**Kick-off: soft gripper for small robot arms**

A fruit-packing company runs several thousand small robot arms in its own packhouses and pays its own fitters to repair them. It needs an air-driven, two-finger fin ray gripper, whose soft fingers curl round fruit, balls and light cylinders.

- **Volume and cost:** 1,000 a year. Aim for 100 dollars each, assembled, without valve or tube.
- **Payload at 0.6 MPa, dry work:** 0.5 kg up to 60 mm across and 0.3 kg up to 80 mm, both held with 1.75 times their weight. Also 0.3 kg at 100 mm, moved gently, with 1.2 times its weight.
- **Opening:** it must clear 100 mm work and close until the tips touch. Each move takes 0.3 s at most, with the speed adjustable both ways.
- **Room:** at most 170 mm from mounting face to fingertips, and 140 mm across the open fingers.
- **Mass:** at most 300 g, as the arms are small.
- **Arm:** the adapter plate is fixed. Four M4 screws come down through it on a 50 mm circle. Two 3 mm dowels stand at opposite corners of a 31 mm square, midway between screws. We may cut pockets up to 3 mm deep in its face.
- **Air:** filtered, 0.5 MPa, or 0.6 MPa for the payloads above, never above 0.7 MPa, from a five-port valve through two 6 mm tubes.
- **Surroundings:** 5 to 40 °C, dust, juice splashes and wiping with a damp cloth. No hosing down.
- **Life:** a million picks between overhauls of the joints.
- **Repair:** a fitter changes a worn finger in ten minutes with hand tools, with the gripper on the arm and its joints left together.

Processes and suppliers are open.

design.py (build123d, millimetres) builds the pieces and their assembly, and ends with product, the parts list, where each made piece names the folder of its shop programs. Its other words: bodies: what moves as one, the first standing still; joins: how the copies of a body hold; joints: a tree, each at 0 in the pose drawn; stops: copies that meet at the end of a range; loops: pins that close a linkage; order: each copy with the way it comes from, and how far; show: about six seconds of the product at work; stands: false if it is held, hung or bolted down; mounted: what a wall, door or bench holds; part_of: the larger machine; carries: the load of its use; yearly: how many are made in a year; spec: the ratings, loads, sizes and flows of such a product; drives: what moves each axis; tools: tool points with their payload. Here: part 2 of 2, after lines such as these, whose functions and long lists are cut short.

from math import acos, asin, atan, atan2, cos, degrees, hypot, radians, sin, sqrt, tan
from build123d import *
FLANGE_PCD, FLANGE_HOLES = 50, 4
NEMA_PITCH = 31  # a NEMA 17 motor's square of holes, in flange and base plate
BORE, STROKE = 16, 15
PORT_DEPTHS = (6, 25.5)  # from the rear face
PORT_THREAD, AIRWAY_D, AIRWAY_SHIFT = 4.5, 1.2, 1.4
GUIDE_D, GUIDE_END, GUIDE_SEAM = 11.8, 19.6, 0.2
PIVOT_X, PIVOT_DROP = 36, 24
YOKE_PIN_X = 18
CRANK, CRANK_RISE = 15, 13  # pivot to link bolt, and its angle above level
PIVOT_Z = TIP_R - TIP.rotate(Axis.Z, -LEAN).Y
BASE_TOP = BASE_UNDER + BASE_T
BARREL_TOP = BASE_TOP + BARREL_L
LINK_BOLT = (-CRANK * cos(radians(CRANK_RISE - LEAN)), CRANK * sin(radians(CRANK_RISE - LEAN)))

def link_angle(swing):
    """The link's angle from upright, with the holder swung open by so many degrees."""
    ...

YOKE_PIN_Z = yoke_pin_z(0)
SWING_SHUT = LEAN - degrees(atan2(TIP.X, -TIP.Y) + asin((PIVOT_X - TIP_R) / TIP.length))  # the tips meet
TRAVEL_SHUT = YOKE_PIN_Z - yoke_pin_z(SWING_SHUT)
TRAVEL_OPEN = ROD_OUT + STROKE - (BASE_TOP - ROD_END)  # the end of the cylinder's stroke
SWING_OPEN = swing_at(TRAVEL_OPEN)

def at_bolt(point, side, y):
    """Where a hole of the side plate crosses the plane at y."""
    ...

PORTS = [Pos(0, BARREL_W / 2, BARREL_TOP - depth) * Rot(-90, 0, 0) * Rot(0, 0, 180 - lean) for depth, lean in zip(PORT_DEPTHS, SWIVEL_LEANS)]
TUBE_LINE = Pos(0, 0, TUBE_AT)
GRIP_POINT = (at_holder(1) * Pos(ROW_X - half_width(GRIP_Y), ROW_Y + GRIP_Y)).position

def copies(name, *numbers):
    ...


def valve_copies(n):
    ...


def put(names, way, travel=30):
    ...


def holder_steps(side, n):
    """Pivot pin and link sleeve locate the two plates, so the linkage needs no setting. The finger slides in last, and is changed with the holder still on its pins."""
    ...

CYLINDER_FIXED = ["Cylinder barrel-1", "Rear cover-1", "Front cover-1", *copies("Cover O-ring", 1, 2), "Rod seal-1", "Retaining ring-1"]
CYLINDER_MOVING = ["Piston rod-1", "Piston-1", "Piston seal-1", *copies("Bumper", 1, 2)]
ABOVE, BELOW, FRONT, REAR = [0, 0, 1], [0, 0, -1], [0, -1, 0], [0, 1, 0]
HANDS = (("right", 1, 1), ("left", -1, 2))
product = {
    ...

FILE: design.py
    "joints": [
        # The linkage uses the last 10.2 mm of the 15 mm stroke: from the tips touching to a gap of 116 mm between them.
        # Its pivots are greased, and bear under 3 MPa when they grip at 0.7 MPa.
        {"name": "piston", "type": "slide", "on": "frame", "moves": "rod", "at": [0, 0, BASE_TOP], "axis": BELOW, "range": [TRAVEL_SHUT, TRAVEL_OPEN]},
        *[{"name": f"{hand} link", "type": "hinge", "on": "rod", "moves": f"{hand} links", "at": [side * YOKE_PIN_X, 0, YOKE_PIN_Z], "axis": [0, -side, 0],
           "range": [link_angle(CRANK_RISE) - link_angle(0), link_angle(SWING_OPEN) - link_angle(0)]} for hand, side, n in HANDS],
        *[{"name": f"{hand} finger", "type": "hinge", "on": "frame", "moves": f"{hand} holder", "at": [side * PIVOT_X, 0, PIVOT_Z], "axis": [0, -side, 0],
           "range": [SWING_SHUT, SWING_OPEN]} for hand, side, n in HANDS],
    ],
    "loops": [{"between": [f"{hand} links", f"{hand} holder"], "at": list(at_bolt(LINK_BOLT, side, 0).position), "axis": REAR} for hand, side, n in HANDS],
    "stops": [
        # With nothing gripped the tips give, and the yoke runs 0.5 mm further on to the stop screws; the range ends at first touch
        {"joint": "piston", "at": TRAVEL_SHUT, "between": ["Finger-1", "Finger-2"]},
        # Opening ends on the rubber bumper inside the cylinder, so its thrust never passes through the linkage
        {"joint": "piston", "at": TRAVEL_OPEN, "between": ["Bumper-2", "Front cover-1"]},
    ],
    "drives": [{"joint": "piston", "by": ["Cylinder barrel-1", "Piston rod-1"], "rated": 86, "peak": 120, "speed": 100, "brake": False}],  # closing, at 0.5 and 0.7 MPa
    "tools": [{"on": "Finger-1", "at": list(GRIP_POINT), "payload_kg": 0.5}],  # for work up to 60 mm across
    "order": [
        {"put": CYLINDER_FIXED + CYLINDER_MOVING},
        put(copies("Ring dowel", 3, 4), BELOW),  # the cylinder stands rod up until the base plate is on
        put(["Base plate-1"], BELOW),
        put(copies("Base screw", 1, 2), BELOW),
        put(copies("Stop screw", 1, 2), BELOW),
        *[step for n in (1, 2) for step in (
            {"group": f"post {n}", "steps": [{"put": [f"Post-{n}"]}, put(copies("Post dowel", 2 * n - 1, 2 * n), ABOVE)]},
            put([f"@post {n}"], BELOW),
            put([f"Post screw-{n}"], ABOVE))],
        *[{"group": f"rear link {n}", "steps": [{"put": [f"Link-{2 * n}"]}, put([f"Yoke pin-{n}"], FRONT)]} for n in (1, 2)],
        {"group": "yoke", "steps": [
            {"put": ["Yoke-1"]},
            put(["Yoke cap-1"], BELOW),
            put(copies("Cap screw", 1, 2, 3, 4), BELOW),
            *[put([f"@rear link {n}"], REAR) for n in (1, 2)],
            put(copies("Link sleeve", 1, 2), FRONT),  # they line the eyes up while the front links are pressed on
            put(copies("Link", 1, 3), FRONT)]},
        put(["@yoke"], BELOW, 60),
        put(["Rod screw-1"], BELOW),
        *[step for hand, side, n in HANDS for step in holder_steps(side, n)],
        # All nuts are now tightened; the fingers' with the tips pressed together, which takes up the bolts' play the way a grip does
        put(valve_copies(1), REAR),
        put(valve_copies(2), REAR),
        put(copies("Ring dowel", 1, 2), ABOVE),
        put(["Flange-1"], ABOVE),
        put(copies("Flange screw", 1, 2), ABOVE),
    ],
    "show": [
        {"move": {"piston": TRAVEL_OPEN}, "seconds": 1.2},  # open wide
        {"move": {"piston": 3}, "seconds": 1},  # close on a fruit
        {"move": {"piston": 3}, "seconds": 0.5},  # hold
        {"move": {"piston": TRAVEL_OPEN}, "seconds": 0.9},  # let go
        {"move": {"piston": TRAVEL_SHUT}, "seconds": 1.3},  # pinch a strip
        {"move": {"piston": 4}, "seconds": 0.7},  # let go
        {"move": {"piston": 0}, "seconds": 0.6},
    ],
    "carries": [{"on": ["Finger-1", "Finger-2"], "newtons": 5}],
    "stands": False,
    "mounted": ["Flange-1"],
    "part_of": "robot arm",
    "spec": {
        "grams": 220,
        "size": [95, None, 151],
        "mates": [["Flange-1", f"PCD {FLANGE_PCD}"], ["Flange-1", "M4"], ["Flange-1", f"holes {NEMA_PITCH}"]],
        "work": [{"drive": "piston", "by": "fluid", "out": "right finger", "travel": 39, "newtons": 500, "rated": 86}],
        "loads": [{"in": "Cylinder barrel-1", "bar": 7}, {"joint": "piston", "newtons": 141}],  # the full thrust at 0.7 MPa
        "flows": [{"of": "air", "bar": 5, "in": list((port * TUBE_LINE * Pos(GUIDE_END, 0, 0)).position),
                   "out": [0, BORE / 2 - 0.5, BARREL_TOP - depth + AIRWAY_SHIFT], "bore": 0.8} for port, depth in zip(PORTS, PORT_DEPTHS)],
    },
}
